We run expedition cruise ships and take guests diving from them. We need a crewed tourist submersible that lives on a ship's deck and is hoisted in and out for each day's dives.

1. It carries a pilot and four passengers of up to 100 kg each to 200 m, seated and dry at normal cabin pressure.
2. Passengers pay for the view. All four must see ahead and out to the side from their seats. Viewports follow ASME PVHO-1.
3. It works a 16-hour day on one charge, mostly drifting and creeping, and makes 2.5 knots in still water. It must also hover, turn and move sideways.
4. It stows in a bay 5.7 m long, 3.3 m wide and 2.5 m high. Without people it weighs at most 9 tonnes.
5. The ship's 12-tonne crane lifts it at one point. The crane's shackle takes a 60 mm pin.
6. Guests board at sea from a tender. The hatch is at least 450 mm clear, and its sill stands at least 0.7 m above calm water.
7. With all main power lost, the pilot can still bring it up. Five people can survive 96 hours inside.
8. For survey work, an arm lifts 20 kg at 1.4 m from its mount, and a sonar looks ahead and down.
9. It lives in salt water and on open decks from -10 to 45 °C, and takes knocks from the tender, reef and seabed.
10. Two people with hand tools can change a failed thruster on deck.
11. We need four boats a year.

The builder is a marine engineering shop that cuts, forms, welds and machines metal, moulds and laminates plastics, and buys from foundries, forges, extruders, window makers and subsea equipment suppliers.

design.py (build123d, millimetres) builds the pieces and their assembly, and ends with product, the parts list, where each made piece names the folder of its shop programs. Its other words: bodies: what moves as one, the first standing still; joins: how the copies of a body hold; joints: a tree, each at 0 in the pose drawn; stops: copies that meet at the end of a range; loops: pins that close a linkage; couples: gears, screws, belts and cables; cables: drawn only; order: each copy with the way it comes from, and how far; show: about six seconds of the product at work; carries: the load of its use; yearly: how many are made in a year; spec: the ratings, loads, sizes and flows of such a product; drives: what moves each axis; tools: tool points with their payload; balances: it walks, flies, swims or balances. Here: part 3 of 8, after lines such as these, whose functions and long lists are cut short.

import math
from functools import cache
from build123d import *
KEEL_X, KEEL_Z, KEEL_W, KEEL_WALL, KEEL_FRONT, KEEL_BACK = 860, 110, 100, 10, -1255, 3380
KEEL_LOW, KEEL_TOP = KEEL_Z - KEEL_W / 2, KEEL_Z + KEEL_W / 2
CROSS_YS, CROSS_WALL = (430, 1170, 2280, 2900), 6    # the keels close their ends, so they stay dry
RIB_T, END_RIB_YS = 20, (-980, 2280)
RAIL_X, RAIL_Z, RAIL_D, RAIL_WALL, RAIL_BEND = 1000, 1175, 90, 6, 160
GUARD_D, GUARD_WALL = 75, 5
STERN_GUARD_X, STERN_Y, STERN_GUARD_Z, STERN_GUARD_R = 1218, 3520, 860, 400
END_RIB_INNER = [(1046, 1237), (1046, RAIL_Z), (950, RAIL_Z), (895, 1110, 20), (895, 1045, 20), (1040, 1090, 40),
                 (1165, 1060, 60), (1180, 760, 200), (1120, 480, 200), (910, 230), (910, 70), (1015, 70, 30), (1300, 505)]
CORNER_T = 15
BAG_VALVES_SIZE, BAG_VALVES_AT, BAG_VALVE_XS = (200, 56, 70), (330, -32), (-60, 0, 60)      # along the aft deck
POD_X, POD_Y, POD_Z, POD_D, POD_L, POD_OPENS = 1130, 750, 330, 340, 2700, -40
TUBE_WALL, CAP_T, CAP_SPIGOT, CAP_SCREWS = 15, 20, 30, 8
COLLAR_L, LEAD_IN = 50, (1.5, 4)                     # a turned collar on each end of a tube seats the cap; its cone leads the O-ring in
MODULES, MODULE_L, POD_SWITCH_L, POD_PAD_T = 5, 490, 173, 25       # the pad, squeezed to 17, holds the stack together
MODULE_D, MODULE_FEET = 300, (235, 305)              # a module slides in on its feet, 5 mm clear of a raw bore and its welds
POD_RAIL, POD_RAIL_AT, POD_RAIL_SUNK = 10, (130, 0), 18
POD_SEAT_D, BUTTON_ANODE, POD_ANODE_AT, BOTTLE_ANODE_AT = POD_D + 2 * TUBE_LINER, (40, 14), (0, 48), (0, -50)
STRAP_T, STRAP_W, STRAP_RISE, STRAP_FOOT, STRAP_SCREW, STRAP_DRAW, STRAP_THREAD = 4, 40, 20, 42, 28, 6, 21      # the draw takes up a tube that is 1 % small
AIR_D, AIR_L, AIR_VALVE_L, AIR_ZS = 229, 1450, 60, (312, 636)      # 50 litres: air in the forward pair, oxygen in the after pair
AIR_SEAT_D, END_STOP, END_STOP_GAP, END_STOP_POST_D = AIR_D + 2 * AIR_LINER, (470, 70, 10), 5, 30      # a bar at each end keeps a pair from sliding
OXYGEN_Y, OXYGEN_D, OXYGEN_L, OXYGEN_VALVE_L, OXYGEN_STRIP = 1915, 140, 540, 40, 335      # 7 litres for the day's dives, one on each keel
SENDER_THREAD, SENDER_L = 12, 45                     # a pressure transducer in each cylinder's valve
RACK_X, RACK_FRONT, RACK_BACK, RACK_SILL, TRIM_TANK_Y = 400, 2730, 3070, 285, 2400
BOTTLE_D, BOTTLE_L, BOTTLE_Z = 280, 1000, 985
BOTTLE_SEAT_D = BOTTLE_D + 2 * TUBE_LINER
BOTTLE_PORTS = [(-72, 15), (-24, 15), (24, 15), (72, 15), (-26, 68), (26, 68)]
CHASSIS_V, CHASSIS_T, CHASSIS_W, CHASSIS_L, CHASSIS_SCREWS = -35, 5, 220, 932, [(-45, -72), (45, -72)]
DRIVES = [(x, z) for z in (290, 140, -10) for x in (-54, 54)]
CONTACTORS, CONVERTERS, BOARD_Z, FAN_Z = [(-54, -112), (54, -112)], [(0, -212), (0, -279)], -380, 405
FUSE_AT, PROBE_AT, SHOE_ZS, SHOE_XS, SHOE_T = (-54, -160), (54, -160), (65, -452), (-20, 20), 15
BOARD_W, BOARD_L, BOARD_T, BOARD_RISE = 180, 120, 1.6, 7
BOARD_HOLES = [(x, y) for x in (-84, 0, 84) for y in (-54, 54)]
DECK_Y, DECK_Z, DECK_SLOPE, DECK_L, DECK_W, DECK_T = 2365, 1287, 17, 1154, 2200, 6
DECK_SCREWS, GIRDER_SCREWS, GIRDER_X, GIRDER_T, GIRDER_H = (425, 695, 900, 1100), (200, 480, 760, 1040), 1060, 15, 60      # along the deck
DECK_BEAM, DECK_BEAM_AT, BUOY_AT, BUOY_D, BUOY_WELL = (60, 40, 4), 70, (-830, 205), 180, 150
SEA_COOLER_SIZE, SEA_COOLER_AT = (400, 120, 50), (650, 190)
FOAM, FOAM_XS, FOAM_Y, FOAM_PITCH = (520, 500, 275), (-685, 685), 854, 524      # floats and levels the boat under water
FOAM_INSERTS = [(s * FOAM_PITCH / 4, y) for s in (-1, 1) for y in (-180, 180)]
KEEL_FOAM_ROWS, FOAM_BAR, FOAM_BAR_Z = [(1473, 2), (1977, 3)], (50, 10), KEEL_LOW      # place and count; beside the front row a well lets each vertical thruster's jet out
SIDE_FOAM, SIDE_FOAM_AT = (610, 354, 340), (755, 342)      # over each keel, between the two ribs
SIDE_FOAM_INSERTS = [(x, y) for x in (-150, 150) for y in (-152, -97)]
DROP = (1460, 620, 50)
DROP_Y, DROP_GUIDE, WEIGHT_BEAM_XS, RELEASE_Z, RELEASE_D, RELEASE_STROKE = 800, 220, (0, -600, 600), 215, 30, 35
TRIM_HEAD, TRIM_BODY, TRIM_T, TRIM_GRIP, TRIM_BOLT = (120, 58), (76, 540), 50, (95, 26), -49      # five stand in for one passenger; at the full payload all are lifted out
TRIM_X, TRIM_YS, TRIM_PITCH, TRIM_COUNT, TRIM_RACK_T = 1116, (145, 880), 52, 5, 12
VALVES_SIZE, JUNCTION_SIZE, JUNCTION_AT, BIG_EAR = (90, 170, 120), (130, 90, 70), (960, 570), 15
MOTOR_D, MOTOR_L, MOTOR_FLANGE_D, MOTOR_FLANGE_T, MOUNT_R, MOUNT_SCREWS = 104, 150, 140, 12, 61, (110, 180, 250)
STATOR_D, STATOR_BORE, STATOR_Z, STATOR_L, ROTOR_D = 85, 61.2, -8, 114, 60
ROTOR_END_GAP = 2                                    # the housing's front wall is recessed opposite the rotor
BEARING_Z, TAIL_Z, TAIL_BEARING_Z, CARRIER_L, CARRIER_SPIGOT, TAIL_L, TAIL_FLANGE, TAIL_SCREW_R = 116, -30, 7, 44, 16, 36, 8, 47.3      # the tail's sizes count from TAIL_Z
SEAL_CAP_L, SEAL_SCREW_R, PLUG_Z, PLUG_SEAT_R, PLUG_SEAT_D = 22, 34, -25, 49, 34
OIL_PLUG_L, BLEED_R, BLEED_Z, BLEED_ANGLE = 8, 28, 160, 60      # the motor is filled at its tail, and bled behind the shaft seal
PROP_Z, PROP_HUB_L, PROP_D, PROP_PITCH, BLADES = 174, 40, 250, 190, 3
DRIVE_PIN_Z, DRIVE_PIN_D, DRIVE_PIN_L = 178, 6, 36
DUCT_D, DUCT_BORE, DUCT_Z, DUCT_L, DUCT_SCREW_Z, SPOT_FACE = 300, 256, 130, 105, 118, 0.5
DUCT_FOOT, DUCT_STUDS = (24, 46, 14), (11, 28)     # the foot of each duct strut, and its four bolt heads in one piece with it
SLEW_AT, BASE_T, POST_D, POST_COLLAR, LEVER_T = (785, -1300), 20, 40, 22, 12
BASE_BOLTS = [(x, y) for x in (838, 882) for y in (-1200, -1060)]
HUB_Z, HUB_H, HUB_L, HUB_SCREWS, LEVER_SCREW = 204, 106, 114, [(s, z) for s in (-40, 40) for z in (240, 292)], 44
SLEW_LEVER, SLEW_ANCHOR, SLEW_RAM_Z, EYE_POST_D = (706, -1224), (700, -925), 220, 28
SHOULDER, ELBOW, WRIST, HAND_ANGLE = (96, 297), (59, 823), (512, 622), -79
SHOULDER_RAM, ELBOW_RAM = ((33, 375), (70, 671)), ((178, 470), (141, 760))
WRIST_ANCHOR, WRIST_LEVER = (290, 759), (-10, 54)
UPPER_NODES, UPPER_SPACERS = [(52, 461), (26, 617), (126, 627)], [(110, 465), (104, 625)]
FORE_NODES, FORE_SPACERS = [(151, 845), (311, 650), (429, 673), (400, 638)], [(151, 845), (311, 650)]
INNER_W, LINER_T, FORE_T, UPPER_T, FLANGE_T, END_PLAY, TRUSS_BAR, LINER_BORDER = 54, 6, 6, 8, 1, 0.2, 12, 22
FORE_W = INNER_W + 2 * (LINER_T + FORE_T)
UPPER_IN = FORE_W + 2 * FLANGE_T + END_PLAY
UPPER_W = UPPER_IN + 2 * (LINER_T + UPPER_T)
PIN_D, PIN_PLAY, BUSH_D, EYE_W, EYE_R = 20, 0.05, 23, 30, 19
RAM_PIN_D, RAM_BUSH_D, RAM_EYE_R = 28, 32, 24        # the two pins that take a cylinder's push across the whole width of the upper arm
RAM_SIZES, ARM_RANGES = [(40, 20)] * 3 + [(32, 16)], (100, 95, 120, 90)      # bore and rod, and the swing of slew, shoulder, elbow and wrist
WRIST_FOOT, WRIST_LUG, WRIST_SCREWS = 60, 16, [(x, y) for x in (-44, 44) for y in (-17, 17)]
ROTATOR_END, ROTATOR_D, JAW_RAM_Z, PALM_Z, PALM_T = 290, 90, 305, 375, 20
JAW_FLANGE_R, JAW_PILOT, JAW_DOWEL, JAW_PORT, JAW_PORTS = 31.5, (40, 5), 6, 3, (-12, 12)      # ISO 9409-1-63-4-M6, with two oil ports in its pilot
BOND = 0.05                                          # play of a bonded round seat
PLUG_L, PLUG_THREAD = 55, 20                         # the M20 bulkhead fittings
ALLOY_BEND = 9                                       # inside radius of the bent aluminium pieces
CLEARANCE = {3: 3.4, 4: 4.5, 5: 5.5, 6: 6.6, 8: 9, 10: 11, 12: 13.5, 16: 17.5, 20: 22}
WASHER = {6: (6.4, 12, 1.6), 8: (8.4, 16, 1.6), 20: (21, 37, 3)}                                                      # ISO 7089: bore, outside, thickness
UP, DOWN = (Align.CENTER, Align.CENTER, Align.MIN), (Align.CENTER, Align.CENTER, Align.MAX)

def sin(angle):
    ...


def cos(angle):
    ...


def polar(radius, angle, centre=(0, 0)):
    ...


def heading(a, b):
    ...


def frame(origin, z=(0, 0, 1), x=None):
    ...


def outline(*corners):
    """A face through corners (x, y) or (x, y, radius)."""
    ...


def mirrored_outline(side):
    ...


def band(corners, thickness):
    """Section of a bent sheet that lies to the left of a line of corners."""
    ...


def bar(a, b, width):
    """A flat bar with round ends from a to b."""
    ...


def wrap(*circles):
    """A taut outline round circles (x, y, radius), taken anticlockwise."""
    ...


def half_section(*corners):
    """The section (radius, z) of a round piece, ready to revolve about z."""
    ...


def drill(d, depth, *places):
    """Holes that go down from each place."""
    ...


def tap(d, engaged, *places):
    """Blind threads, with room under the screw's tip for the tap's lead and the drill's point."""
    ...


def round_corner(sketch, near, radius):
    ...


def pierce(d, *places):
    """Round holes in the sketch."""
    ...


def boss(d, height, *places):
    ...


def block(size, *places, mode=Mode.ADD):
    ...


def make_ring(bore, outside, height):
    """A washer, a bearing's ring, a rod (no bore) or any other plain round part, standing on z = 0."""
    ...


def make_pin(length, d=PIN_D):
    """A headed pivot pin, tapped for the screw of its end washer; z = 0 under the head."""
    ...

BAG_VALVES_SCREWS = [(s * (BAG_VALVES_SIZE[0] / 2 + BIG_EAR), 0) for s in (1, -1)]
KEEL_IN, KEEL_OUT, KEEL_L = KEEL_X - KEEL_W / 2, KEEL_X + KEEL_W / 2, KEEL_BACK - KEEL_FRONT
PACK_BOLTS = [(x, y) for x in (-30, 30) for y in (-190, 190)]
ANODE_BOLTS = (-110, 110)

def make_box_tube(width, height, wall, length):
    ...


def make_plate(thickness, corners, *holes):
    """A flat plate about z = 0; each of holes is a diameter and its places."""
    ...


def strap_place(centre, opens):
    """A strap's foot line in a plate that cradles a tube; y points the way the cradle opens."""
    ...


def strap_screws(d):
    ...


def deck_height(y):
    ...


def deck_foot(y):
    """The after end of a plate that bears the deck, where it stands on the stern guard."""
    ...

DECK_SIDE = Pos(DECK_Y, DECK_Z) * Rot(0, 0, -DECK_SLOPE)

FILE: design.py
AIR_CRADLES = [((y + way * STRAP_RISE, z), 90 - 90 * way) for y, way in ((RACK_FRONT, -1), (RACK_BACK, 1)) for z in AIR_ZS]
TRIM_CRADLE, BOTTLE_CRADLE = ((TRIM_TANK_Y, RACK_SILL + STRAP_RISE), 90), ((RACK_FRONT - STRAP_RISE, BOTTLE_Z), 180)


def make_rack():
    """Cradles the gas cylinders, the trim tank and the electronics bottle, and carries the aft deck"""
    floor, step, (fore, aft) = KEEL_TOP, TRIM_TANK_Y + AIR_D / 2 + 50, CROSS_YS[2:]
    front = fore - KEEL_W / 2
    with BuildPart() as rack:
        with BuildSketch():
            add(outline((front, floor), (fore + KEEL_W / 2 + 10, floor), (fore + KEEL_W / 2 + 30, 70), (aft - KEEL_W / 2 - 30, 70), (aft - KEEL_W / 2 - 10, floor),
                        (aft + KEEL_W / 2 + 10, floor), (aft + KEEL_W / 2 + 30, 120), (RACK_BACK, 120), (RACK_BACK, deck_height(RACK_BACK) - 2 * GIRDER_H, 40), *deck_foot(STERN_Y - GUARD_D / 2),
                        (RACK_FRONT, deck_height(RACK_FRONT)), (RACK_FRONT, 145, 10), (step + 20, 145, 10), (step, RACK_SILL), (front, RACK_SILL)))
            pierce(AIR_SEAT_D, *[centre for centre, _ in (*AIR_CRADLES, TRIM_CRADLE)])
            pierce(BOTTLE_SEAT_D, BOTTLE_CRADLE[0])
            pierce(110, (2960, 940))
        extrude(amount=RIB_T / 2, both=True)
        tap(10, STRAP_THREAD, *[strap_place(*cradle) * place for cradle in (*AIR_CRADLES, TRIM_CRADLE) for place in strap_screws(AIR_SEAT_D)], *[strap_place(*BOTTLE_CRADLE) * place for place in strap_screws(BOTTLE_SEAT_D)])
        tap(8, 14, *[DECK_SIDE * frame((at, 0, 0), (0, 1, 0)) for at in DECK_SCREWS])
    return rack.part


END_STOP_X, END_STOP_Y = AIR_L / 2 + END_STOP_GAP, (RACK_FRONT + RACK_BACK) / 2
END_STOP_POST_L = END_STOP_X - RACK_X - RIB_T / 2


def make_stop_post():
    with BuildPart() as post:
        boss(END_STOP_POST_D, END_STOP_POST_L, (0, 0, 0))
        tap(12, 20, (0, 0, END_STOP_POST_L))
    return post.part


def make_cylinder_stop():
    """Its slots drop over the necks of two cylinders."""
    (length, height, thickness), neck = END_STOP, 38
    with BuildPart() as stop:
        with BuildSketch():
            RectangleRounded(length, height, 10)
            with Locations(*[(centre[0] - END_STOP_Y, -height / 2) for centre, _ in AIR_CRADLES[::2]]):
                SlotCenterToCenter(height, neck, rotation=90, mode=Mode.SUBTRACT)
            pierce(CLEARANCE[12], (0, 0))
        extrude(amount=thickness)
    return stop.part


def make_deck_girder():
    """Bears the deck's edge, from the end rib to the stern guard"""
    rib, top = END_RIB_YS[1] + RIB_T / 2, END_RIB_INNER[0][1]
    guard = STERN_Y - GUARD_D / 2 - STERN_GUARD_R + math.sqrt(STERN_GUARD_R ** 2 - (GIRDER_X - STERN_GUARD_X + STERN_GUARD_R) ** 2)
    with BuildPart() as girder:
        with BuildSketch():
            add(outline((rib, top), (rib, top - GIRDER_H - 15), (DECK_Y + 110, deck_height(DECK_Y + 110) - GIRDER_H, 200), *deck_foot(guard), (DECK_Y, DECK_Z)))
            pierce(8, *[DECK_SIDE * Pos(*BAG_VALVES_AT) * Pos(*p) for p in BAG_VALVES_SCREWS])
        extrude(amount=GIRDER_T / 2, both=True)
        tap(8, 14, *[DECK_SIDE * frame((at, 0, 0), (0, 1, 0)) for at in GIRDER_SCREWS])
    return girder.part


def make_deck_beam():
    return make_box_tube(*DECK_BEAM, 2 * GIRDER_X - GIRDER_T)


def make_stern_post():
    """Stands behind the keel's cap, and holds up the stern guard"""
    half, seat = GUARD_D / 2 + 14, STERN_Y - GUARD_D / 2
    corners = [(KEEL_BACK + CORNER_T, KEEL_LOW), (KEEL_BACK + 90, KEEL_LOW, 30), (seat + half - 14, 300, 100), (seat + half - 14, STERN_GUARD_Z - 15), (seat - half, STERN_GUARD_Z - 15), (seat - half, 330, 100), (KEEL_BACK + CORNER_T, KEEL_TOP)]
    return make_plate(RIB_T, corners, (GUARD_D + 0.4, [(seat, STERN_GUARD_Z)]))


STERN_POST_X = KEEL_X - 35


def make_keel_cap():
    return make_plate(CORNER_T, [(x * (KEEL_W / 2 - 2), y * (KEEL_W / 2 - 2), 10) for x, y in ((-1, -1), (1, -1), (1, 1), (-1, 1))], (20, [(0, -25)]))


BUOY_SCREWS = [(BUOY_AT[0] + s * (BUOY_D / 2 + 18), BUOY_AT[1]) for s in (1, -1)]
FOAM_SCREWS = [(at + x, FOAM_Y + y) for at in FOAM_XS for x, y in FOAM_INSERTS]
DECK_BOLTS = [(s * x, y) for x, stations in ((RACK_X, DECK_SCREWS), (GIRDER_X, GIRDER_SCREWS)) for s in (1, -1) for y in stations]
SEA_COOLER_SCREWS = [(s * (SEA_COOLER_SIZE[0] / 2 + BIG_EAR), 0) for s in (1, -1)]


def make_aft_deck():
    half = DECK_W / 2
    with BuildPart() as deck:
        with BuildSketch():
            add(outline((-half, 0, 30), (half, 0, 30), (half, DECK_L, 150), (-half, DECK_L, 150)))
            pierce(CLEARANCE[8], *DECK_BOLTS, *FOAM_SCREWS)
            pierce(BUOY_D + 2, BUOY_AT)
            pierce(6, *BUOY_SCREWS, *[(SEA_COOLER_AT[0] + x, SEA_COOLER_AT[1]) for x, _ in SEA_COOLER_SCREWS])
            with Locations((0, 330)):
                with GridLocations(150, 130, 4, 4):
                    SlotOverall(110, 16, mode=Mode.SUBTRACT)
        extrude(amount=DECK_T)
    return deck.part


def make_buoyancy_block(size=FOAM, inserts=FOAM_INSERTS):
    """Two hang under the deck by their inserts, five stand on bars between the keels, and a side block is screwed to each outer weight beam"""
    with BuildPart() as foam:
        with BuildSketch():
            RectangleRounded(*size[:2], 30)
        extrude(amount=-size[2])
        drill(8, 16, *[(*p, 0) for p in inserts])
    return foam.part


FOAM_BAR_YS, FOAM_BAR_HOLES = CROSS_YS[1:3], [at + y for at, _ in KEEL_FOAM_ROWS for _, y in FOAM_INSERTS[:2]]
SHORT_FOAM_BAR_YS = (FOAM_BAR_HOLES[2] - FOAM_BAR[0] / 2, FOAM_BAR_YS[1] + 30)
FOAM_BAR_XS = [(k - 2.5) * FOAM_PITCH / 2 for k in range(6)]


def make_foam_bar(ends=FOAM_BAR_YS):
    """Laps under two cross members; z = 0 on its top, y as in the boat."""
    with BuildPart() as flat:
        block((FOAM_BAR[0], ends[1] - ends[0], FOAM_BAR[1]), (0, sum(ends) / 2, -FOAM_BAR[1]))
        drill(CLEARANCE[8], FOAM_BAR[1], *[(0, y, 0) for y in FOAM_BAR_HOLES if y > ends[0]])
    return flat.part


def make_short_foam_bar():
    """The outermost bar on each side laps under one cross member, and ends behind the well"""
    return make_foam_bar(SHORT_FOAM_BAR_YS)


BUOY_DEPTH = 220


def make_marker_buoy():
    """The canister: the reel lies in its foot, with the latch that the cabin's hand pump opens"""
    radius = BUOY_D / 2
    with BuildPart() as buoy:
        revolve(half_section((0, -BUOY_DEPTH), (radius, -BUOY_DEPTH), (radius, 0), (radius + 30, 0), (radius + 30, 6), (radius - 6, 6), (radius - 6, -BUOY_WELL), (0, -BUOY_WELL)), Axis.Z)
        drill(CLEARANCE[6], 6, *[(x - BUOY_AT[0], 0, 6) for x, _ in BUOY_SCREWS])
    return buoy.part


def make_buoy_float():
    radius = BUOY_D / 2 - 6.1
    with BuildPart() as ball:
        revolve(half_section((0, -BUOY_WELL), (radius, -BUOY_WELL, 10), (radius, 40, 25), (0, 40)), Axis.Z)
    return ball.part


RELEASE_SCREWS = (-45, 45)
SIDE_FOAM_SCREWS = [(SIDE_FOAM_AT[0] + x, SIDE_FOAM_AT[1] + y) for x, y in SIDE_FOAM_INSERTS]


def make_weight_beam():
    """The middle one carries the drop weight; the outer two keep it level, and carry the side blocks."""
    floor, start, end = KEEL_TOP, CROSS_YS[0] - 30, CROSS_YS[1] + 30
    corners = [(start, floor), (end, floor), (end, floor + 60, 20), (DROP_Y + 100, floor + 130, 100), (DROP_Y - 100, floor + 130, 100), (start, floor + 60, 20)]
    return make_plate(RIB_T, corners, (RELEASE_D + 0.5, [(DROP_Y, RELEASE_Z)]), (10, [(DROP_Y + at, RELEASE_Z) for at in RELEASE_SCREWS]), (CLEARANCE[8], SIDE_FOAM_SCREWS))


def make_drop_weight():
    return make_plate(DROP[2], [(x * DROP[0] / 2, y * DROP[1] / 2, 40) for x, y in ((-1, -1), (1, -1), (1, 1), (-1, 1))])


def make_weight_lug():
    low = KEEL_TOP - RELEASE_Z
    return make_plate(RIB_T, [(-70, low), (70, low), (30, 38, 30), (-30, 38, 30)], (RELEASE_D + 0.5, [(0, 0)]))


def make_release_case():
    """Pin puller: a spring holds its pin out, and the cabin's hand pump draws it back"""
    with BuildPart() as release:
        with BuildSketch():
            SlotOverall(120, 64)
            pierce(CLEARANCE[10], *[(at, 0) for at in RELEASE_SCREWS])
        extrude(amount=12)
        boss(60, 130, (0, 0, 0))
        drill(RELEASE_D + 0.1, 60 + RELEASE_STROKE, (0, 0, 60 + RELEASE_STROKE))
    return release.part


def make_release_pin():
    with BuildPart() as pin:
        revolve(half_section((0, -50), (RELEASE_D / 2 - 3, -50), (RELEASE_D / 2, -44), (RELEASE_D / 2, 60), (0, 60)), Axis.Z)
    return pin.part


TRIM_PLACES = [(k - (TRIM_COUNT - 1) / 2) * TRIM_PITCH for k in range(TRIM_COUNT)]


def make_trim_weight():
    """Hangs in its rack by the shoulders; from the pontoon one hand slides into its head and lifts it out."""
    (head_w, head_h), (body_w, body_l) = TRIM_HEAD, TRIM_BODY
    with BuildPart() as weight:
        with BuildSketch():
            add(mirrored_outline([(body_w / 2, -body_l, 25), (body_w / 2, 0), (head_w / 2, 0), (head_w / 2, head_h, 3)]))
            with Locations((head_w / 2, head_h / 2)):
                SlotOverall(2 * TRIM_GRIP[0], TRIM_GRIP[1], mode=Mode.SUBTRACT)
        extrude(amount=TRIM_T / 2, both=True)
        drill(CLEARANCE[8], head_h, frame((TRIM_BOLT, head_h, 0), (0, 1, 0)))
    return weight.part


def make_trim_rack():
    """Welded to the side rail; x runs outboard from the middle of the weights."""
    inner, outer, half = RAIL_X + RAIL_D / 2 - TRIM_X, TRIM_HEAD[0] / 2 + 10, TRIM_COUNT * TRIM_PITCH / 2
    with BuildPart() as rack:
        with BuildSketch():
            add(outline((inner, -half - 30), (outer, -half - 30, 20), (outer, half + 30, 20), (inner, half + 30)))
            Rectangle(TRIM_BODY[0] + 4, 2 * half + 2, mode=Mode.SUBTRACT)
            pierce(8, *[(TRIM_BOLT, y) for y in TRIM_PLACES])
        extrude(amount=TRIM_RACK_T / 2, both=True)
    return rack.part


def make_anode():
    with BuildPart() as anode:
        with BuildSketch():
            SlotOverall(260, 36)
            pierce(CLEARANCE[10], *[(at, 0) for at in ANODE_BOLTS])
        extrude(amount=4)
        with BuildSketch():
            RectangleRounded(170, 80, 25)
        extrude(amount=32, taper=15)
    return anode.part


# ================================================================ batteries, gas and electronics
def cap_screws(d):
    return [polar((d - TUBE_WALL) / 2, 360 * (k + 0.5) / CAP_SCREWS) for k in range(CAP_SCREWS)]


def make_pressure_tube(d, length):
    """The plain length between the two collars."""
    with BuildPart() as tube:
        with BuildSketch():
            Circle(d / 2)
            pierce(d - 2 * TUBE_WALL, (0, 0))
        extrude(amount=length / 2 - COLLAR_L, both=True)
    return tube.part


def make_collar(d):
    """z = 0 under the cap; it is bevelled behind for the weld."""
    outside, bore, bevel = d / 2, d / 2 - TUBE_WALL, 6
    with BuildPart() as collar:
        revolve(half_section((bore, -COLLAR_L), (outside - bevel, -COLLAR_L), (outside, bevel - COLLAR_L), (outside, 0), (bore + LEAD_IN[0], 0), (bore, -LEAD_IN[1])), Axis.Z)
        tap(6, 15, *[(*p, 0) for p in cap_screws(d)])
    return collar.part


def make_pod_collar():
    return make_collar(POD_D)


def make_bottle_collar():
    return make_collar(BOTTLE_D)


def make_battery_pod():
    return make_pressure_tube(POD_D, POD_L)


def make_electronics_bottle():
    return make_pressure_tube(BOTTLE_D, BOTTLE_L)


POD_CAP_CROWN, CAP_SEAL_Z = 22, -14


def cap_section(d, crown):
    """An end cap: the spigot with its groove for a 6 mm O-ring lies below z = 0."""
    bore, rim, low, high = d / 2 - TUBE_WALL, d / 2 + 8, CAP_SEAL_Z - 3.55, CAP_SEAL_Z + 3.55
    spigot, groove = bore - 0.15, bore - 5
    top = [(bore - 3, CAP_T), (70, CAP_T + crown), (0, CAP_T + crown)] if crown else [(0, CAP_T)]
    return half_section((0, -CAP_SPIGOT), (spigot - 1, -CAP_SPIGOT), (spigot, 3 - CAP_SPIGOT), (spigot, low), (groove, low), (groove, high), (spigot, high), (spigot, 0),
                        (rim, 0), (rim, CAP_T - 2), (rim - 2, CAP_T), *top)


def make_pod_cap():
    with BuildPart() as cap:
        revolve(cap_section(POD_D, POD_CAP_CROWN), Axis.Z)
        drill(CLEARANCE[6], CAP_T, *[(*p, CAP_T) for p in cap_screws(POD_D)])
        drill(20, 80, (0, 0, CAP_T + POD_CAP_CROWN))
        drill(POD_RAIL + 0.2, POD_RAIL_SUNK + 5, frame((*POD_RAIL_AT, -CAP_SPIGOT), (0, 0, -1)))
        tap(6, 10, (*POD_ANODE_AT, CAP_T + POD_CAP_CROWN))
    return cap.part

def make_bottle_cap():
    with BuildPart() as cap:
        revolve(cap_section(BOTTLE_D, 0), Axis.Z)
        drill(CLEARANCE[6], CAP_T, *[(*p, CAP_T) for p in cap_screws(BOTTLE_D)])
        drill(20, CAP_T + CAP_SPIGOT, *[(*p, CAP_T) for p in BOTTLE_PORTS])
        tap(8, 15, *[frame((*p, -CAP_SPIGOT), (0, 0, -1)) for p in CHASSIS_SCREWS])
        tap(6, 10, (*BOTTLE_ANODE_AT, CAP_T))
    return cap.part


def make_relief_valve():
    with BuildPart() as valve:
        revolve(half_section((0, -PLUG_THREAD), (10, -PLUG_THREAD), (10, 16), (8, 20), (0, 20)), Axis.Z)
        with BuildSketch():
            RegularPolygon(13.5, 6, major_radius=False)
        extrude(amount=9)
    return valve.part


POD_INSIDE = POD_L - 2 * CAP_SPIGOT
POD_RAIL_L = POD_INSIDE + 2 * POD_RAIL_SUNK


def make_pod_rail():
    """Bonded into the aft cap and loose in the front one; it runs through a corner of each module and keeps it from turning and lifting"""
    with BuildPart() as rail:
        Cylinder(POD_RAIL / 2, POD_RAIL_L)
    return rail.part


def make_pod_unit(length):
    """A block between two round bulkheads; a two-pole plug on the axis puts the units in series, and the last has a bridge"""
    radius, disc_t, side, foot_r, foot_l, guide_l = MODULE_D / 2, 12, 212, 20, 40, 30
    foot = Solid.revolve(half_section((0, 0), (foot_r - 6, 0), (foot_r, 15), (foot_r, foot_l - 15), (foot_r - 6, foot_l), (0, foot_l)), 360, Axis.Z)
    with BuildPart() as unit:
        with BuildSketch():
            RectangleRounded(side, side, 12, rotation=45)
        extrude(amount=length)
        for low in (0, length - disc_t):
            revolve(half_section((0, low), (radius - 3, low), (radius, low + 3), (radius, low + disc_t - 3), (radius - 3, low + disc_t), (0, low + disc_t)), Axis.Z)
        with Locations(*[(*polar(POD_D / 2 - TUBE_WALL - foot_r - 0.1, a), z) for a in MODULE_FEET for z in (0, length - foot_l)]):
            add(foot)
        drill(POD_RAIL + 0.2, length, (*POD_RAIL_AT, length))
        drill(POD_RAIL + 4, length, (*POD_RAIL_AT, length - guide_l))      # it guides at the front only, so that the rail can give with the bore
    return unit.part


def make_pod_pad():
    return make_ring(40, 240, POD_PAD_T)


def make_button_anode():
    radius, height = BUTTON_ANODE[0] / 2, BUTTON_ANODE[1]
    with BuildPart() as anode:
        revolve(half_section((0, -10), (3, -10), (3, 0), (radius, 0), (radius - 3, height, 4), (0, height)), Axis.Z)
    return anode.part


def make_gas_cylinder(d, length, valve_l, port):
    """About its middle, with the valve toward +z; port is the face that takes the pressure transducer."""
    radius, half = d / 2, length / 2
    with BuildPart() as cylinder:
        revolve(half_section((0, -half), (radius * 0.75, -half), (radius, radius * 0.25 - half), (radius, half - radius * 0.8, radius * 0.5), (22, half), (16, half), (16, half + valve_l), (0, half + valve_l)), Axis.Z)
        with Locations(port):
            Cylinder(SENDER_THREAD, SENDER_THREAD, align=DOWN)
        drill(SENDER_THREAD, SENDER_THREAD + 3, port)
    return cylinder.part


AIR_PORT, OXYGEN_VALVE_END = frame((0, 20, AIR_L / 2 + AIR_VALVE_L - 20), (0, 1, 0)), Pos(0, 0, OXYGEN_L / 2 + OXYGEN_VALVE_L)
OXYGEN_AXIS = frame((0, -20, OXYGEN_D / 2 + 12), (0, 1, 0))
OXYGEN_PORT = OXYGEN_AXIS * OXYGEN_VALVE_END


def make_oxygen_cylinder():
    with BuildPart() as oxygen:
        with BuildSketch():
            SlotCenterToCenter(2 * OXYGEN_STRIP, 40, rotation=90)
            pierce(CLEARANCE[8], (0, OXYGEN_STRIP), (0, -OXYGEN_STRIP))
        extrude(amount=EAR_T)
        block((60, 30, 30), (0, -170, 0), (0, 150, 0))
        with Locations(OXYGEN_AXIS):
            add(make_gas_cylinder(OXYGEN_D, OXYGEN_L, OXYGEN_VALVE_L, OXYGEN_VALVE_END))
    return oxygen.part


def make_pressure_transducer():
    with BuildPart() as sender:
        revolve(half_section((0, -SENDER_THREAD), (SENDER_THREAD / 2, -SENDER_THREAD), (SENDER_THREAD / 2, 0), (10, 0), (10, SENDER_L - 12), (6, SENDER_L), (0, SENDER_L)), Axis.Z)
        with BuildSketch():
            RegularPolygon(11, 6, major_radius=False)
        extrude(amount=9)
    return sender.part


def make_chassis():
    """Top face at z = 0, y along the bottle; its foot is screwed to the port cap."""
    end, foot, neck = BOTTLE_L / 2 - CAP_SPIGOT, -52, 75
    half = CHASSIS_W / 2
    with BuildPart() as chassis:
        extrude(Plane.YZ * band([(end, foot), (end, 0, ALLOY_BEND + CHASSIS_T), (end - CHASSIS_L, 0)], CHASSIS_T), amount=half, both=True)
        for s in (1, -1):
            extrude(outline((s * neck, end + 1), (s * neck, end - 50, 10), (s * (half + 1), end - 80), (s * (half + 1), end + 1)), amount=foot - 1, mode=Mode.SUBTRACT)
        drill(CLEARANCE[8], CHASSIS_T, *[frame((x, end, v - CHASSIS_V), (0, 1, 0)) for x, v in CHASSIS_SCREWS])
        drill(5, CHASSIS_T, *CHASSIS_TAPS)
        drill(4.2, CHASSIS_T, *[(x, BOARD_Z + y, 0) for x, y in BOARD_HOLES])
        drill(CLEARANCE[5], CHASSIS_T, *[(x, z, 0) for z in SHOE_ZS for x in SHOE_XS])
    return chassis.part


def make_chassis_shoe():
    """Bears the chassis on the bottle's wall."""
    top, width = CHASSIS_V - CHASSIS_T, 130
    with BuildPart() as shoe:
        with BuildSketch():
            Circle(BOTTLE_D / 2 - TUBE_WALL - 0.1)
            with Locations((0, top)):
                Rectangle(width, BOTTLE_D, align=(Align.CENTER, Align.MAX), mode=Mode.INTERSECT)
            pierce(36, (0, top - 50))
        extrude(amount=SHOE_T / 2, both=True)
        tap(5, 15, *[frame((x, top, 0), (0, 1, 0)) for x in SHOE_XS])
    return shoe.part


DRIVE_SIZE, CONTACTOR_SIZE, CONVERTER_SIZE, FAN_SIZE, FUSE_SIZE, EAR, EAR_T = (92, 104, 42), (50, 44, 55), (150, 60, 35), (76, 60, 28), (50, 24, 28), 9, 4
CHASSIS_TAPS = [*[(x, z + s * (DRIVE_SIZE[1] / 2 + EAR), 0) for x, z in DRIVES for s in (1, -1)], *[(x + s * (CONTACTOR_SIZE[0] / 2 + EAR), z, 0) for x, z in CONTACTORS for s in (1, -1)],
                *[(x + s * (size[0] / 2 + EAR), z, 0) for size, places in ((CONVERTER_SIZE, CONVERTERS), (FAN_SIZE, [(0, FAN_Z)]), (FUSE_SIZE, [FUSE_AT, PROBE_AT])) for x, z in places for s in (1, -1)]]


def make_boxed_unit(size, ears_along, screw=5, ear=EAR):
    """A cased unit on a base plate with two screw ears."""
    reach = size[ears_along] / 2 + ear
    with BuildPart() as unit:
        with BuildSketch():
            SlotCenterToCenter(2 * reach, 2 * ear, rotation=90 * ears_along)
            pierce(CLEARANCE[screw], *[polar(s * reach, 90 * ears_along) for s in (1, -1)])
        extrude(amount=EAR_T)
        with BuildSketch():
            RectangleRounded(*size[:2], 5)
        extrude(amount=size[2])
    return unit.part


def make_blower():
    """Blows the bottle's air over the drives and along the wall, which the sea cools"""
    with BuildPart() as blower:
        add(make_boxed_unit(FAN_SIZE, 0))
        drill(44, FAN_SIZE[2] - 6, (0, 0, FAN_SIZE[2]))
        block((40, FAN_SIZE[1] / 2, FAN_SIZE[2] - 12), (0, -FAN_SIZE[1] / 4, 6), mode=Mode.SUBTRACT)
    return blower.part


def make_switch_board():
    with BuildPart() as board:
        with BuildSketch():
            Rectangle(BOARD_W, BOARD_L)
            pierce(3.2, *BOARD_HOLES)
        extrude(amount=BOARD_T)
    return board.part


def make_power_pack():
    """Oil-filled motor, pump and compensator in one housing."""
    d, half, axis = 150, 165, 88
    with BuildPart() as pack:
        with BuildSketch():
            RectangleRounded(90, 420, 12)
            pierce(CLEARANCE[10], *PACK_BOLTS)
        extrude(amount=10)
        block((70, 30, 40), (0, -110, 0), (0, 110, 0))
        body = outline((0, -half), (d / 2 - 15, -half), (d / 2 + 4, 15 - half), (d / 2 + 4, 40 - half), (d / 2, 40 - half), (d / 2, half - 40), (d / 2 + 4, half - 40), (d / 2 + 4, half - 15), (d / 2 - 15, half), (0, half))
        revolve(Pos(0, 0, axis) * body, Axis((0, 0, axis), (0, 1, 0)))
    return pack.part


# ================================================================ thruster
TAIL_SCREWS = [polar(TAIL_SCREW_R, 45 + 90 * k) for k in range(4)]
SEAL_SCREWS = [polar(SEAL_SCREW_R, 120 * k) for k in range(3)]
DUCT_ANGLES = (60, 180, 300)
STATOR_END, SEAL_SPIGOT, SHAFT_END, COLLAR_T = STATOR_Z + STATOR_L, BEARING_Z + 2 * 12, PROP_Z + PROP_HUB_L - 2, 7
LEAD_WAYS, TAIL_HOLE = [(23, 0), (-23, 0)], 4.8
FILL_PORT, BLEED_PORT = frame((0, MOTOR_D / 2, PLUG_Z), (0, 1, 0)), frame((*polar(BLEED_R, BLEED_ANGLE), BLEED_Z), (cos(BLEED_ANGLE), sin(BLEED_ANGLE), 0))


def make_motor_housing():
    outside, flange, bore, seat, recess = MOTOR_D / 2, MOTOR_FLANGE_D / 2, STATOR_D / 2, 21, ROTOR_D / 2 + ROTOR_END_GAP
    with BuildPart() as housing:
        revolve(half_section((bore + 1, TAIL_Z), (outside - 1, TAIL_Z), (outside, TAIL_Z + 1), (outside, 0), (flange - 1, 0), (flange, 1), (flange, MOTOR_FLANGE_T), (outside, MOTOR_FLANGE_T), (outside, MOTOR_L - 2),
                             (outside - 2, MOTOR_L), (seat + 0.6, MOTOR_L), (seat, MOTOR_L - 1.5), (seat, BEARING_Z), (18.5, BEARING_Z),
                             (18.5, STATOR_END + ROTOR_END_GAP), (recess, STATOR_END + ROTOR_END_GAP), (recess, STATOR_END), (bore, STATOR_END), (bore, TAIL_Z + 2)), Axis.Z)
        drill(8, MOTOR_FLANGE_T, *[frame((*polar(MOUNT_R, a), 0), (0, 0, -1)) for a in MOUNT_SCREWS])
        tap(4, 8, *[frame((*p, TAIL_Z), (0, 0, -1)) for p in TAIL_SCREWS])
        tap(5, 10, *[(*p, MOTOR_L) for p in SEAL_SCREWS])
        tap(6, 13, *[frame((*polar(outside, a), DUCT_SCREW_Z), (cos(a), sin(a), 0)) for a in DUCT_ANGLES])
    return housing.part


def make_bearing_carrier():
    """Closes the motor behind, and holds the tail bearing, the connector and the oil that the diaphragm presses on."""
    outside, spigot, groove, room, seat, top = MOTOR_D / 2, STATOR_D / 2 - 0.03, STATOR_D / 2 - 2.4, PLUG_SEAT_R - PLUG_THREAD, (32 + BOND) / 2, CARRIER_SPIGOT
    with BuildPart() as carrier:
        revolve(half_section((room + 2, -CARRIER_L), (outside - 1, -CARRIER_L), (outside, 1 - CARRIER_L), (outside, -1), (outside - 1, 0), (spigot, 0), (spigot, 5), (groove, 5), (groove, 9.15), (spigot, 9.15), (spigot, top - 2), (spigot - 1, top),
                             (seat + 0.5, top), (seat, top - 0.5), (seat, TAIL_BEARING_Z), (13, TAIL_BEARING_Z), (13, -4), (room, -4), (room, 2 - CARRIER_L)), Axis.Z)
        drill(TAIL_HOLE, CARRIER_L, *[(*p, 0) for p in TAIL_SCREWS])
        drill(6, outside - 20, FILL_PORT)
        drill(7, top + 4, *[(*p, top) for p in LEAD_WAYS])
        port = frame((outside, 0, PLUG_Z), (1, 0, 0))
        drill(PLUG_SEAT_D, outside - PLUG_SEAT_R, port)
        drill(20, outside - 20, port)
    return carrier.part


def make_tail_cap():
    """z = 0 on the carrier; the sea reaches the diaphragm through the hole in its tip."""
    outside, dome, lip, room = MOTOR_D / 2, 39, 36.2, 31
    with BuildPart() as cap:
        revolve(half_section((lip, 0), (outside - 1, 0), (outside, -1), (outside, 1 - TAIL_FLANGE), (outside - 1, -TAIL_FLANGE), (dome, -TAIL_FLANGE), (dome, -24, 16), (14, -TAIL_L), (4, -TAIL_L), (4, -18), (room, -18), (room, -1.6), (lip, -1.6)), Axis.Z)
        drill(CLEARANCE[4], TAIL_FLANGE, *[(*p, 0) for p in TAIL_SCREWS])
    return cap.part


def make_diaphragm():
    with BuildPart() as diaphragm:
        revolve(half_section((36, 0), (36, -2), (30, -2), (27, -15), (0, -15), (0, -13.5), (25.8, -13.5), (29, 0)), Axis.Z)
    return diaphragm.part


def make_seal_cap():
    spigot, groove, flange, top, low = 20.97, 19.4, 42, MOTOR_L + SEAL_CAP_L, SEAL_SPIGOT
    with BuildPart() as cap:
        revolve(half_section((15, low), (spigot - 0.5, low), (spigot, low + 1), (spigot, low + 3.5), (groove, low + 3.5), (groove, low + 6.15), (spigot, low + 6.15), (spigot, MOTOR_L), (flange, MOTOR_L), (flange, MOTOR_L + 5),
                             (flange - 1, MOTOR_L + 6), (BLEED_R, MOTOR_L + 6), (BLEED_R, top - 8), (27, top), (18, top), (17.5, top - 1), (17.5, top - 8), (15, top - 8)), Axis.Z)
        drill(CLEARANCE[5], 6, *[(*p, MOTOR_L + 6) for p in SEAL_SCREWS])
        drill(6, BLEED_R - 10, BLEED_PORT)
    return cap.part


def make_oil_plug():
    with BuildPart() as plug:
        Cylinder(3, OIL_PLUG_L, align=DOWN)
        with BuildSketch():
            RegularPolygon(1.5, 6, major_radius=False)
        extrude(amount=-3.5, mode=Mode.SUBTRACT)
    return plug.part


def make_thruster_shaft():
    tail, main, collar, nose, start = 7.5, 10, 13, 7.98, TAIL_Z + TAIL_BEARING_Z
    tail_end = start + 9
    with BuildPart() as shaft:
        revolve(half_section((0, start), (tail - 0.5, start), (tail, start + 0.5), (tail, tail_end), (main - 0.5, tail_end), (main, tail_end + 0.5), (main, STATOR_END), (collar, STATOR_END), (collar, BEARING_Z),
                             (main, BEARING_Z), (main, PROP_Z - 1.5), (main - 0.6, PROP_Z), (nose, PROP_Z), (nose, SHAFT_END - 1), (nose - 1, SHAFT_END), (0, SHAFT_END)), Axis.Z)
        tap(8, 16, (0, 0, SHAFT_END))
        drill(DRIVE_PIN_D, 30, frame((15, 0, DRIVE_PIN_Z), (1, 0, 0)))
    return shaft.part


def make_propeller():
    hub_d, stations = 54, [(20, 42, 14), (55, 64, 11), (95, 84, 7), (PROP_D / 2 - 5, 58, 4)]      # radius, chord, thickness
    middle = PROP_Z + PROP_HUB_L / 2
    sections = []
    for radius, chord, thickness in stations:
        slope = math.degrees(math.atan(PROP_PITCH / (2 * math.pi * max(radius, 28))))
        half, edge = chord / 2, 0.6
        lens = Wire([Edge.make_three_point_arc((half, edge), (0, thickness / 2), (-half, edge)), Edge.make_line((-half, edge), (-half, -edge)),
                     Edge.make_three_point_arc((-half, -edge), (0, -thickness / 2), (half, -edge)), Edge.make_line((half, -edge), (half, edge))])
        sections.append(Plane((radius, 0, middle), x_dir=(0, cos(slope), sin(slope)), z_dir=(1, 0, 0)) * lens)
    blade = Solid.make_loft(sections)
    with BuildPart() as propeller:
        boss(hub_d, PROP_HUB_L, (0, 0, PROP_Z))
        with PolarLocations(0, BLADES):
            add(blade)
        drill(16.2, PROP_HUB_L, (0, 0, PROP_Z + PROP_HUB_L))
        with Locations((0, 0, PROP_Z)):
            Box(DRIVE_PIN_L + 2, DRIVE_PIN_D + 0.2, DRIVE_PIN_Z - PROP_Z + DRIVE_PIN_D / 2 + 0.5, align=UP, mode=Mode.SUBTRACT)
    return propeller.part


def make_spinner():
    with BuildPart() as spinner:
        revolve(half_section((4.5, 0), (26, 0), (26, 4), (22, 18, 20), (11, 30), (8, 30), (8, 12), (4.5, 12)), Axis.Z)
    return spinner.part


def make_duct():
    """Nozzle, three struts and the collar that slides on the motor, in one piece."""
    bore, end, collar, strut_t = DUCT_BORE / 2, DUCT_Z + DUCT_L, MOTOR_D / 2 + COLLAR_T, 6
    with BuildPart() as duct:
        revolve(half_section((bore, DUCT_Z + 32, 60), (bore, end - 20), (bore + 3, end), (bore + 8, end), (DUCT_D / 2 + 1, DUCT_Z, 4), (bore + 10, DUCT_Z, 5)), Axis.Z)
        boss(2 * collar, 70, (0, 0, DUCT_Z - 72))
        for angle in DUCT_ANGLES:
            fin = half_section((collar - 3, DUCT_Z - 68), (bore + 12, DUCT_Z + 10), (bore + 5, DUCT_Z + 36), (collar - 3, DUCT_Z - 6))
            extrude(Rot(0, 0, angle + 60) * fin, amount=strut_t / 2, both=True)
            with Locations(Rot(0, 0, angle + 60) * Pos(collar + DUCT_FOOT[0] / 2 - 1, 0, DUCT_Z - 44) * Rot(90, 0, 0)):
                Box(*DUCT_FOOT)
                with GridLocations(*DUCT_STUDS, 2, 2):
                    Cylinder(4, DUCT_FOOT[2] + 6)
        drill(MOTOR_D + 0.4, 80, (0, 0, DUCT_Z))
        screws = [frame((*polar(collar, a), DUCT_SCREW_Z), (cos(a), sin(a), 0)) for a in DUCT_ANGLES]
        drill(CLEARANCE[6], 2 * COLLAR_T, *screws)
        drill(WASHER[6][1] + 1, SPOT_FACE, *screws)
    return duct.part


# ================================================================ arm; x along its reach, y up, z across
def make_arm_base():
    with BuildPart() as base:
        with BuildSketch():
            add(outline((SLEW_AT[0] - 45, SLEW_AT[1] - 45, 44), (SLEW_AT[0] + 45, SLEW_AT[1] - 45, 44), (SLEW_AT[0] + 45, KEEL_FRONT + 8, 10), (KEEL_OUT - 6, KEEL_FRONT + 8, 10), (KEEL_OUT - 6, -1020, 20),
                        (SLEW_ANCHOR[0] + 36, SLEW_ANCHOR[1] + 36, 25), (SLEW_ANCHOR[0] - 42, SLEW_ANCHOR[1] + 36, 25)))
            pierce(30.5, SLEW_AT)
            pierce(EYE_POST_D + 0.3, SLEW_ANCHOR)
            pierce(CLEARANCE[10], *BASE_BOLTS)
        extrude(amount=BASE_T)
    return base.part


POST_TOP, HUB_BORE = HUB_Z + HUB_H + 2.2, POST_D + 4


def make_slew_post():
    foot, journal, collar, spigot = KEEL_TOP + BASE_T, (POST_D - PIN_PLAY) / 2, 30, 15
    with BuildPart() as post:
        revolve(half_section((0, KEEL_TOP + 4), (spigot - 1, KEEL_TOP + 4), (spigot, KEEL_TOP + 5), (spigot, foot), (collar, foot), (collar, foot + POST_COLLAR), (journal, foot + POST_COLLAR),
                             (journal, POST_TOP - 1), (journal - 1, POST_TOP), (0, POST_TOP)), Axis.Z)
        tap(12, 21, (0, 0, POST_TOP))
    return post.part


def make_turret_hub():
    """z up from its underside."""
    with BuildPart() as hub:
        with BuildSketch(Plane.XZ):
            RectangleRounded(HUB_L, HUB_H, 3, align=(Align.CENTER, Align.MIN))
        extrude(amount=INNER_W / 2, both=True)
        drill(HUB_BORE, HUB_H, (0, 0, HUB_H))
        tap(8, 13, *[frame((x, s * INNER_W / 2, z - HUB_Z), (0, s, 0)) for x, z in HUB_SCREWS for s in (1, -1)])
        tap(10, 13, *[frame((s * LEVER_SCREW, 0, 0), (0, 0, -1)) for s in (1, -1)])
    return hub.part


def make_slew_lever():
    tip = (SLEW_LEVER[0] - SLEW_AT[0], SLEW_LEVER[1] - SLEW_AT[1])
    with BuildPart() as lever:
        with BuildSketch():
            Circle(46)
            add(bar((-LEVER_SCREW, 0), (LEVER_SCREW, 0), 34))
            add(bar((0, 0), tip, 52))
            pierce(62, (0, 0))
            pierce(EYE_POST_D + 0.3, tip)
            pierce(CLEARANCE[10], *[(s * LEVER_SCREW, 0) for s in (1, -1)])
        extrude(amount=-LEVER_T)
    return lever.part


EYE_POST_TOP = SLEW_RAM_Z + EYE_W / 2 + 0.1


def make_eye_post(foot):
    """Welded into its plate; it carries an eye of the slew cylinder. z = 0 at its top."""
    journal, body, shoulder, low = (PIN_D - PIN_PLAY) / 2, EYE_POST_D / 2, -EYE_W - 0.2, foot - EYE_POST_TOP
    with BuildPart() as post:
        revolve(half_section((0, low), (body - 1, low), (body, low + 1), (body, shoulder), (journal, shoulder), (journal, -1), (journal - 1, 0), (0, 0)), Axis.Z)
        tap(8, 14, (0, 0, 0))
    return post.part


def make_lever_post():
    return make_eye_post(HUB_Z - LEVER_T + 2)


def make_anchor_post():
    return make_eye_post(KEEL_TOP + 4)


def make_turret_cheek():
    low, high, half = HUB_Z + 16, HUB_Z + HUB_H - 12, HUB_L / 2 - 15
    with BuildPart() as cheek:
        with BuildSketch():
            add(wrap((-half, low, 15), (half, low, 15), (*SHOULDER, 28), (*SHOULDER_RAM[0], 24), (-half, high, 15)))
            pierce(BUSH_D, SHOULDER)
            pierce(PIN_D, SHOULDER_RAM[0])
            pierce(CLEARANCE[8], *HUB_SCREWS)
        extrude(amount=(LINER_T + FORE_T) / 2, both=True)
    return cheek.part


LONG_PINS, RAM_PINS, SHORT_PINS = [SHOULDER, ELBOW], [SHOULDER_RAM[1], ELBOW_RAM[0]], [SHOULDER_RAM[0], ELBOW_RAM[1], WRIST_ANCHOR, WRIST]
UPPER_HOLES = [(PIN_D, LONG_PINS), (RAM_PIN_D, RAM_PINS), (CLEARANCE[8], UPPER_SPACERS)]
FORE_HOLES = [(BUSH_D, [ELBOW]), (PIN_D, [WRIST, ELBOW_RAM[1], WRIST_ANCHOR]), (CLEARANCE[8], FORE_SPACERS)]


def make_truss(thickness, bars, holes):
    with BuildPart() as truss:
        with BuildSketch():
            for a, b in bars:
                add(bar(a, b, TRUSS_BAR))
            for d, places in holes:
                with Locations(*places):
                    Circle(d / 2 + 8)
            for d, places in holes:
                pierce(d, *places)
        extrude(amount=thickness / 2, both=True)
    return truss.part


def make_upper_truss():
    (low_back, high_back, high_front), knee = UPPER_NODES, ELBOW_RAM[0]
    ring = [SHOULDER, knee, high_front, ELBOW, high_back, low_back]
    return make_truss(UPPER_T, [*zip(ring, ring[1:] + ring[:1]), (knee, low_back), (high_front, high_back), (high_front, low_back), (SHOULDER_RAM[1], high_back), (SHOULDER_RAM[1], (101, 700))], UPPER_HOLES)


def make_forearm_truss():
    (crest, belly, top_front, low_front), eye = FORE_NODES, ELBOW_RAM[1]
    ring = [ELBOW, eye, belly, WRIST, crest]
    return make_truss(FORE_T, [*zip(ring, ring[1:] + ring[:1]), (crest, eye), (eye, WRIST_ANCHOR), (WRIST_ANCHOR, belly), (top_front, low_front)], FORE_HOLES)


def make_liner(circles, holes):
    """Lies inside a truss on the same pins: the link's web, and the thrust face of its joints."""
    with BuildPart() as liner:
        with BuildSketch():
            add(wrap(*circles))
            for d, places in holes:
                pierce(d, *places)
        extrude(amount=LINER_T / 2, both=True)
    return liner.part


def make_upper_liner():
    return make_liner([(*SHOULDER, LINER_BORDER + 10), (*ELBOW_RAM[0], LINER_BORDER + 4), (*ELBOW, LINER_BORDER + 8), (*UPPER_NODES[1], LINER_BORDER)], UPPER_HOLES)


def make_forearm_liner():
    return make_liner([(*ELBOW, LINER_BORDER + 6), (*ELBOW_RAM[1], LINER_BORDER + 2), (*FORE_NODES[1], LINER_BORDER), (*WRIST, LINER_BORDER + 6), (*FORE_NODES[0], LINER_BORDER)], FORE_HOLES)


def make_spacer(length):
    radius, half = 8, length / 2
    with BuildPart() as spacer:
        revolve(half_section((0, -half), (radius - 0.5, -half), (radius, 0.5 - half), (radius, half - 0.5), (radius - 0.5, half), (0, half)), Axis.Z)
        tap(8, 13, *[frame((0, 0, s * half), (0, 0, s)) for s in (1, -1)])
    return spacer.part


def make_upper_spacer():
    return make_spacer(UPPER_IN)


def make_forearm_spacer():
    return make_spacer(INNER_W)


def make_sleeve(length, d):
    """Keeps a cylinder's eye in the middle of its pin."""
    inside, outside = d / 2 + 0.1, d / 2 + 4
    with BuildPart() as sleeve:
        revolve(half_section((inside + 0.5, 0), (outside, 0), (outside, length), (inside + 0.5, length), (inside, length - 0.5), (inside, 0.5)), Axis.Z)
    return sleeve.part


LONG_SLEEVE, SHORT_SLEEVE, FORK_W = (UPPER_IN - EYE_W) / 2 - 0.1, (INNER_W - EYE_W) / 2 - 0.1, 36


def make_long_sleeve():
    return make_sleeve(LONG_SLEEVE, RAM_PIN_D)


def make_short_sleeve():
    return make_sleeve(SHORT_SLEEVE, PIN_D)


def make_long_pin():
    return make_pin(UPPER_W)


def make_ram_pin():
    return make_pin(UPPER_W, RAM_PIN_D)


def make_short_pin():
    return make_pin(FORE_W)


def make_fork_pin():
    return make_pin(FORK_W)


RAM_FLOOR, RAM_PISTON, RAM_GLAND = 42, 22, 16
WRIST_EYE = polar(math.hypot(*WRIST_LEVER), HAND_ANGLE + heading((0, 0), WRIST_LEVER), WRIST)


def ram_lengths(anchor, eye, pivot, swing):
    """Closed length and stroke of a cylinder whose piston stops the joint at both ends of its swing."""
    ends = sorted(math.dist(anchor, polar(math.dist(pivot, eye), heading(pivot, eye) + a, pivot)) for a in (0, swing))
    return ends[0], ends[1] - ends[0]


RAM_LINKS = [(SLEW_ANCHOR, SLEW_LEVER, SLEW_AT, 1), (*SHOULDER_RAM, SHOULDER, -1), (*ELBOW_RAM, ELBOW, 1), (WRIST_ANCHOR, WRIST_EYE, WRIST, 1)]
RAM_SPECS = [(*size, *ram_lengths(*link[:3], link[3] * swing)) for size, link, swing in zip(RAM_SIZES, RAM_LINKS, ARM_RANGES)]


def make_ram_barrel(bore, rod, closed, stroke, eye_r=EYE_R, eye_bore=BUSH_D):
    """x from the pin of its eye."""
    outside, top = bore / 2 + 5, RAM_FLOOR + RAM_PISTON + stroke
    with BuildPart() as barrel:
        revolve(outline((24, 0), (24, outside - 6), (30, outside), (top + RAM_GLAND, outside), (top + RAM_GLAND, rod / 2 + 0.05), (top, rod / 2 + 0.05), (top, bore / 2), (RAM_FLOOR, bore / 2), (RAM_FLOOR, 0)), Axis.X)
        with BuildSketch():
            Circle(eye_r)
            Rectangle(28, 18, align=(Align.MIN, Align.CENTER))
            pierce(eye_bore, (0, 0))
        extrude(amount=EYE_W / 2, both=True)
        boss(14, 10, *[frame((x, outside - 2, 0), (0, 1, 0)) for x in (RAM_FLOOR, top)])
    return barrel.part


def make_ram_rod(bore, rod, closed, stroke, eye_r=EYE_R, eye_bore=BUSH_D, fork=False):
    """x = 0 at the pin of its eye."""
    low, neck = RAM_FLOOR - closed, -46 if fork else 4 - eye_r
    with BuildPart() as ram:
        revolve(outline((low, 0), (low, bore / 2 - 0.05), (low + RAM_PISTON, bore / 2 - 0.05), (low + RAM_PISTON, rod / 2), (neck, rod / 2), (neck, 0)), Axis.X)
        with BuildSketch():
            Circle(eye_r)
            if fork:
                Rectangle(50, 22, align=(Align.MAX, Align.CENTER))
            pierce(PIN_D if fork else eye_bore, (0, 0))
        extrude(amount=(FORK_W if fork else EYE_W) / 2, both=True)
        if fork:
            Box(2 * 43, 2 * EYE_R + 2, WRIST_LUG + 0.4, mode=Mode.SUBTRACT)
    return ram.part


WRIST_FOOT_T, WRIST_W = 14, INNER_W - 2 * FLANGE_T - END_PLAY


def make_wrist_block():
    """x along the hand from the wrist pin."""
    boss_r, half, back = 22, 55, WRIST_FOOT - WRIST_FOOT_T
    body = outline((-boss_r, -boss_r, boss_r), (back, -boss_r, 12), (back, -half, 2), (WRIST_FOOT, -half, 2), (WRIST_FOOT, half, 2), (back, half, 2), (back, boss_r, 12), (-boss_r, boss_r, boss_r))
    with BuildPart() as wrist:
        extrude(body, amount=WRIST_W / 2, both=True)
        with BuildSketch() as lug:
            add([body, wrap((0, 0, boss_r), (*WRIST_LEVER, EYE_R))])
            round_corner(lug, (boss_r - 5, boss_r), 12)
        extrude(amount=WRIST_LUG / 2, both=True)
        drill(BUSH_D, WRIST_W, (0, 0, WRIST_W / 2))
        drill(PIN_D, WRIST_W, (*WRIST_LEVER, WRIST_W / 2))
        drill(CLEARANCE[6], WRIST_FOOT_T, *[frame((WRIST_FOOT, v, w), (1, 0, 0)) for v, w in WRIST_SCREWS])
    return wrist.part


JAW_FLANGE_SCREWS = [polar(JAW_FLANGE_R, 45 + 90 * k) for k in range(4)]


def make_rotator_case():
    """z along the hand from the wrist pin."""
    radius, flange_t = ROTATOR_D / 2, 14
    with BuildPart() as case:
        revolve(half_section((0, WRIST_FOOT + flange_t), (32, WRIST_FOOT + flange_t), (38, 84), (38, 165), (radius, 172), (radius, ROTATOR_END - 4), (radius - 4, ROTATOR_END), (20, ROTATOR_END), (20, ROTATOR_END - 40), (0, ROTATOR_END - 40)), Axis.Z)
        block((110, WRIST_W, flange_t), (0, 0, WRIST_FOOT))
        block((24, 44, 60), (44, 0, 92))
        drill(6, flange_t, *[frame((*p, WRIST_FOOT), (0, 0, -1)) for p in WRIST_SCREWS])
    return case.part


JAW_PORT_Z, JAW_PORT_SEAT = JAW_RAM_Z - JAW_PILOT[1], (8, 1.2)


def make_rotator_output():
    """Its two galleries lead from the swivel to the ports in the flange."""
    with BuildPart() as output:
        revolve(half_section((0, ROTATOR_END - 39.9), (19.95, ROTATOR_END - 39.9), (19.95, ROTATOR_END + 0.2), (40, ROTATOR_END + 0.2), (40, JAW_RAM_Z), (0, JAW_RAM_Z)), Axis.Z)
        drill(*JAW_PILOT, (0, 0, JAW_RAM_Z))
        drill(6, 13, *[(*p, JAW_RAM_Z) for p in JAW_FLANGE_SCREWS])
        drill(JAW_DOWEL, 7, (JAW_FLANGE_R, 0, JAW_RAM_Z))
        for y, depth in zip(JAW_PORTS, (24, 38)):
            drill(*JAW_PORT_SEAT, (0, y, JAW_PORT_Z))
            drill(JAW_PORT, depth + 3, (0, y, JAW_PORT_Z))
            drill(JAW_PORT - 1, 12, frame((0, y, JAW_PORT_Z - depth), (0, -y, 0)))
    return output.part


JAW_PISTON_Z, JAW_PISTON_T, JAW_BORE, JAW_ROD, JAW_FLANGE_T = 330, 14, 32, 16, 8
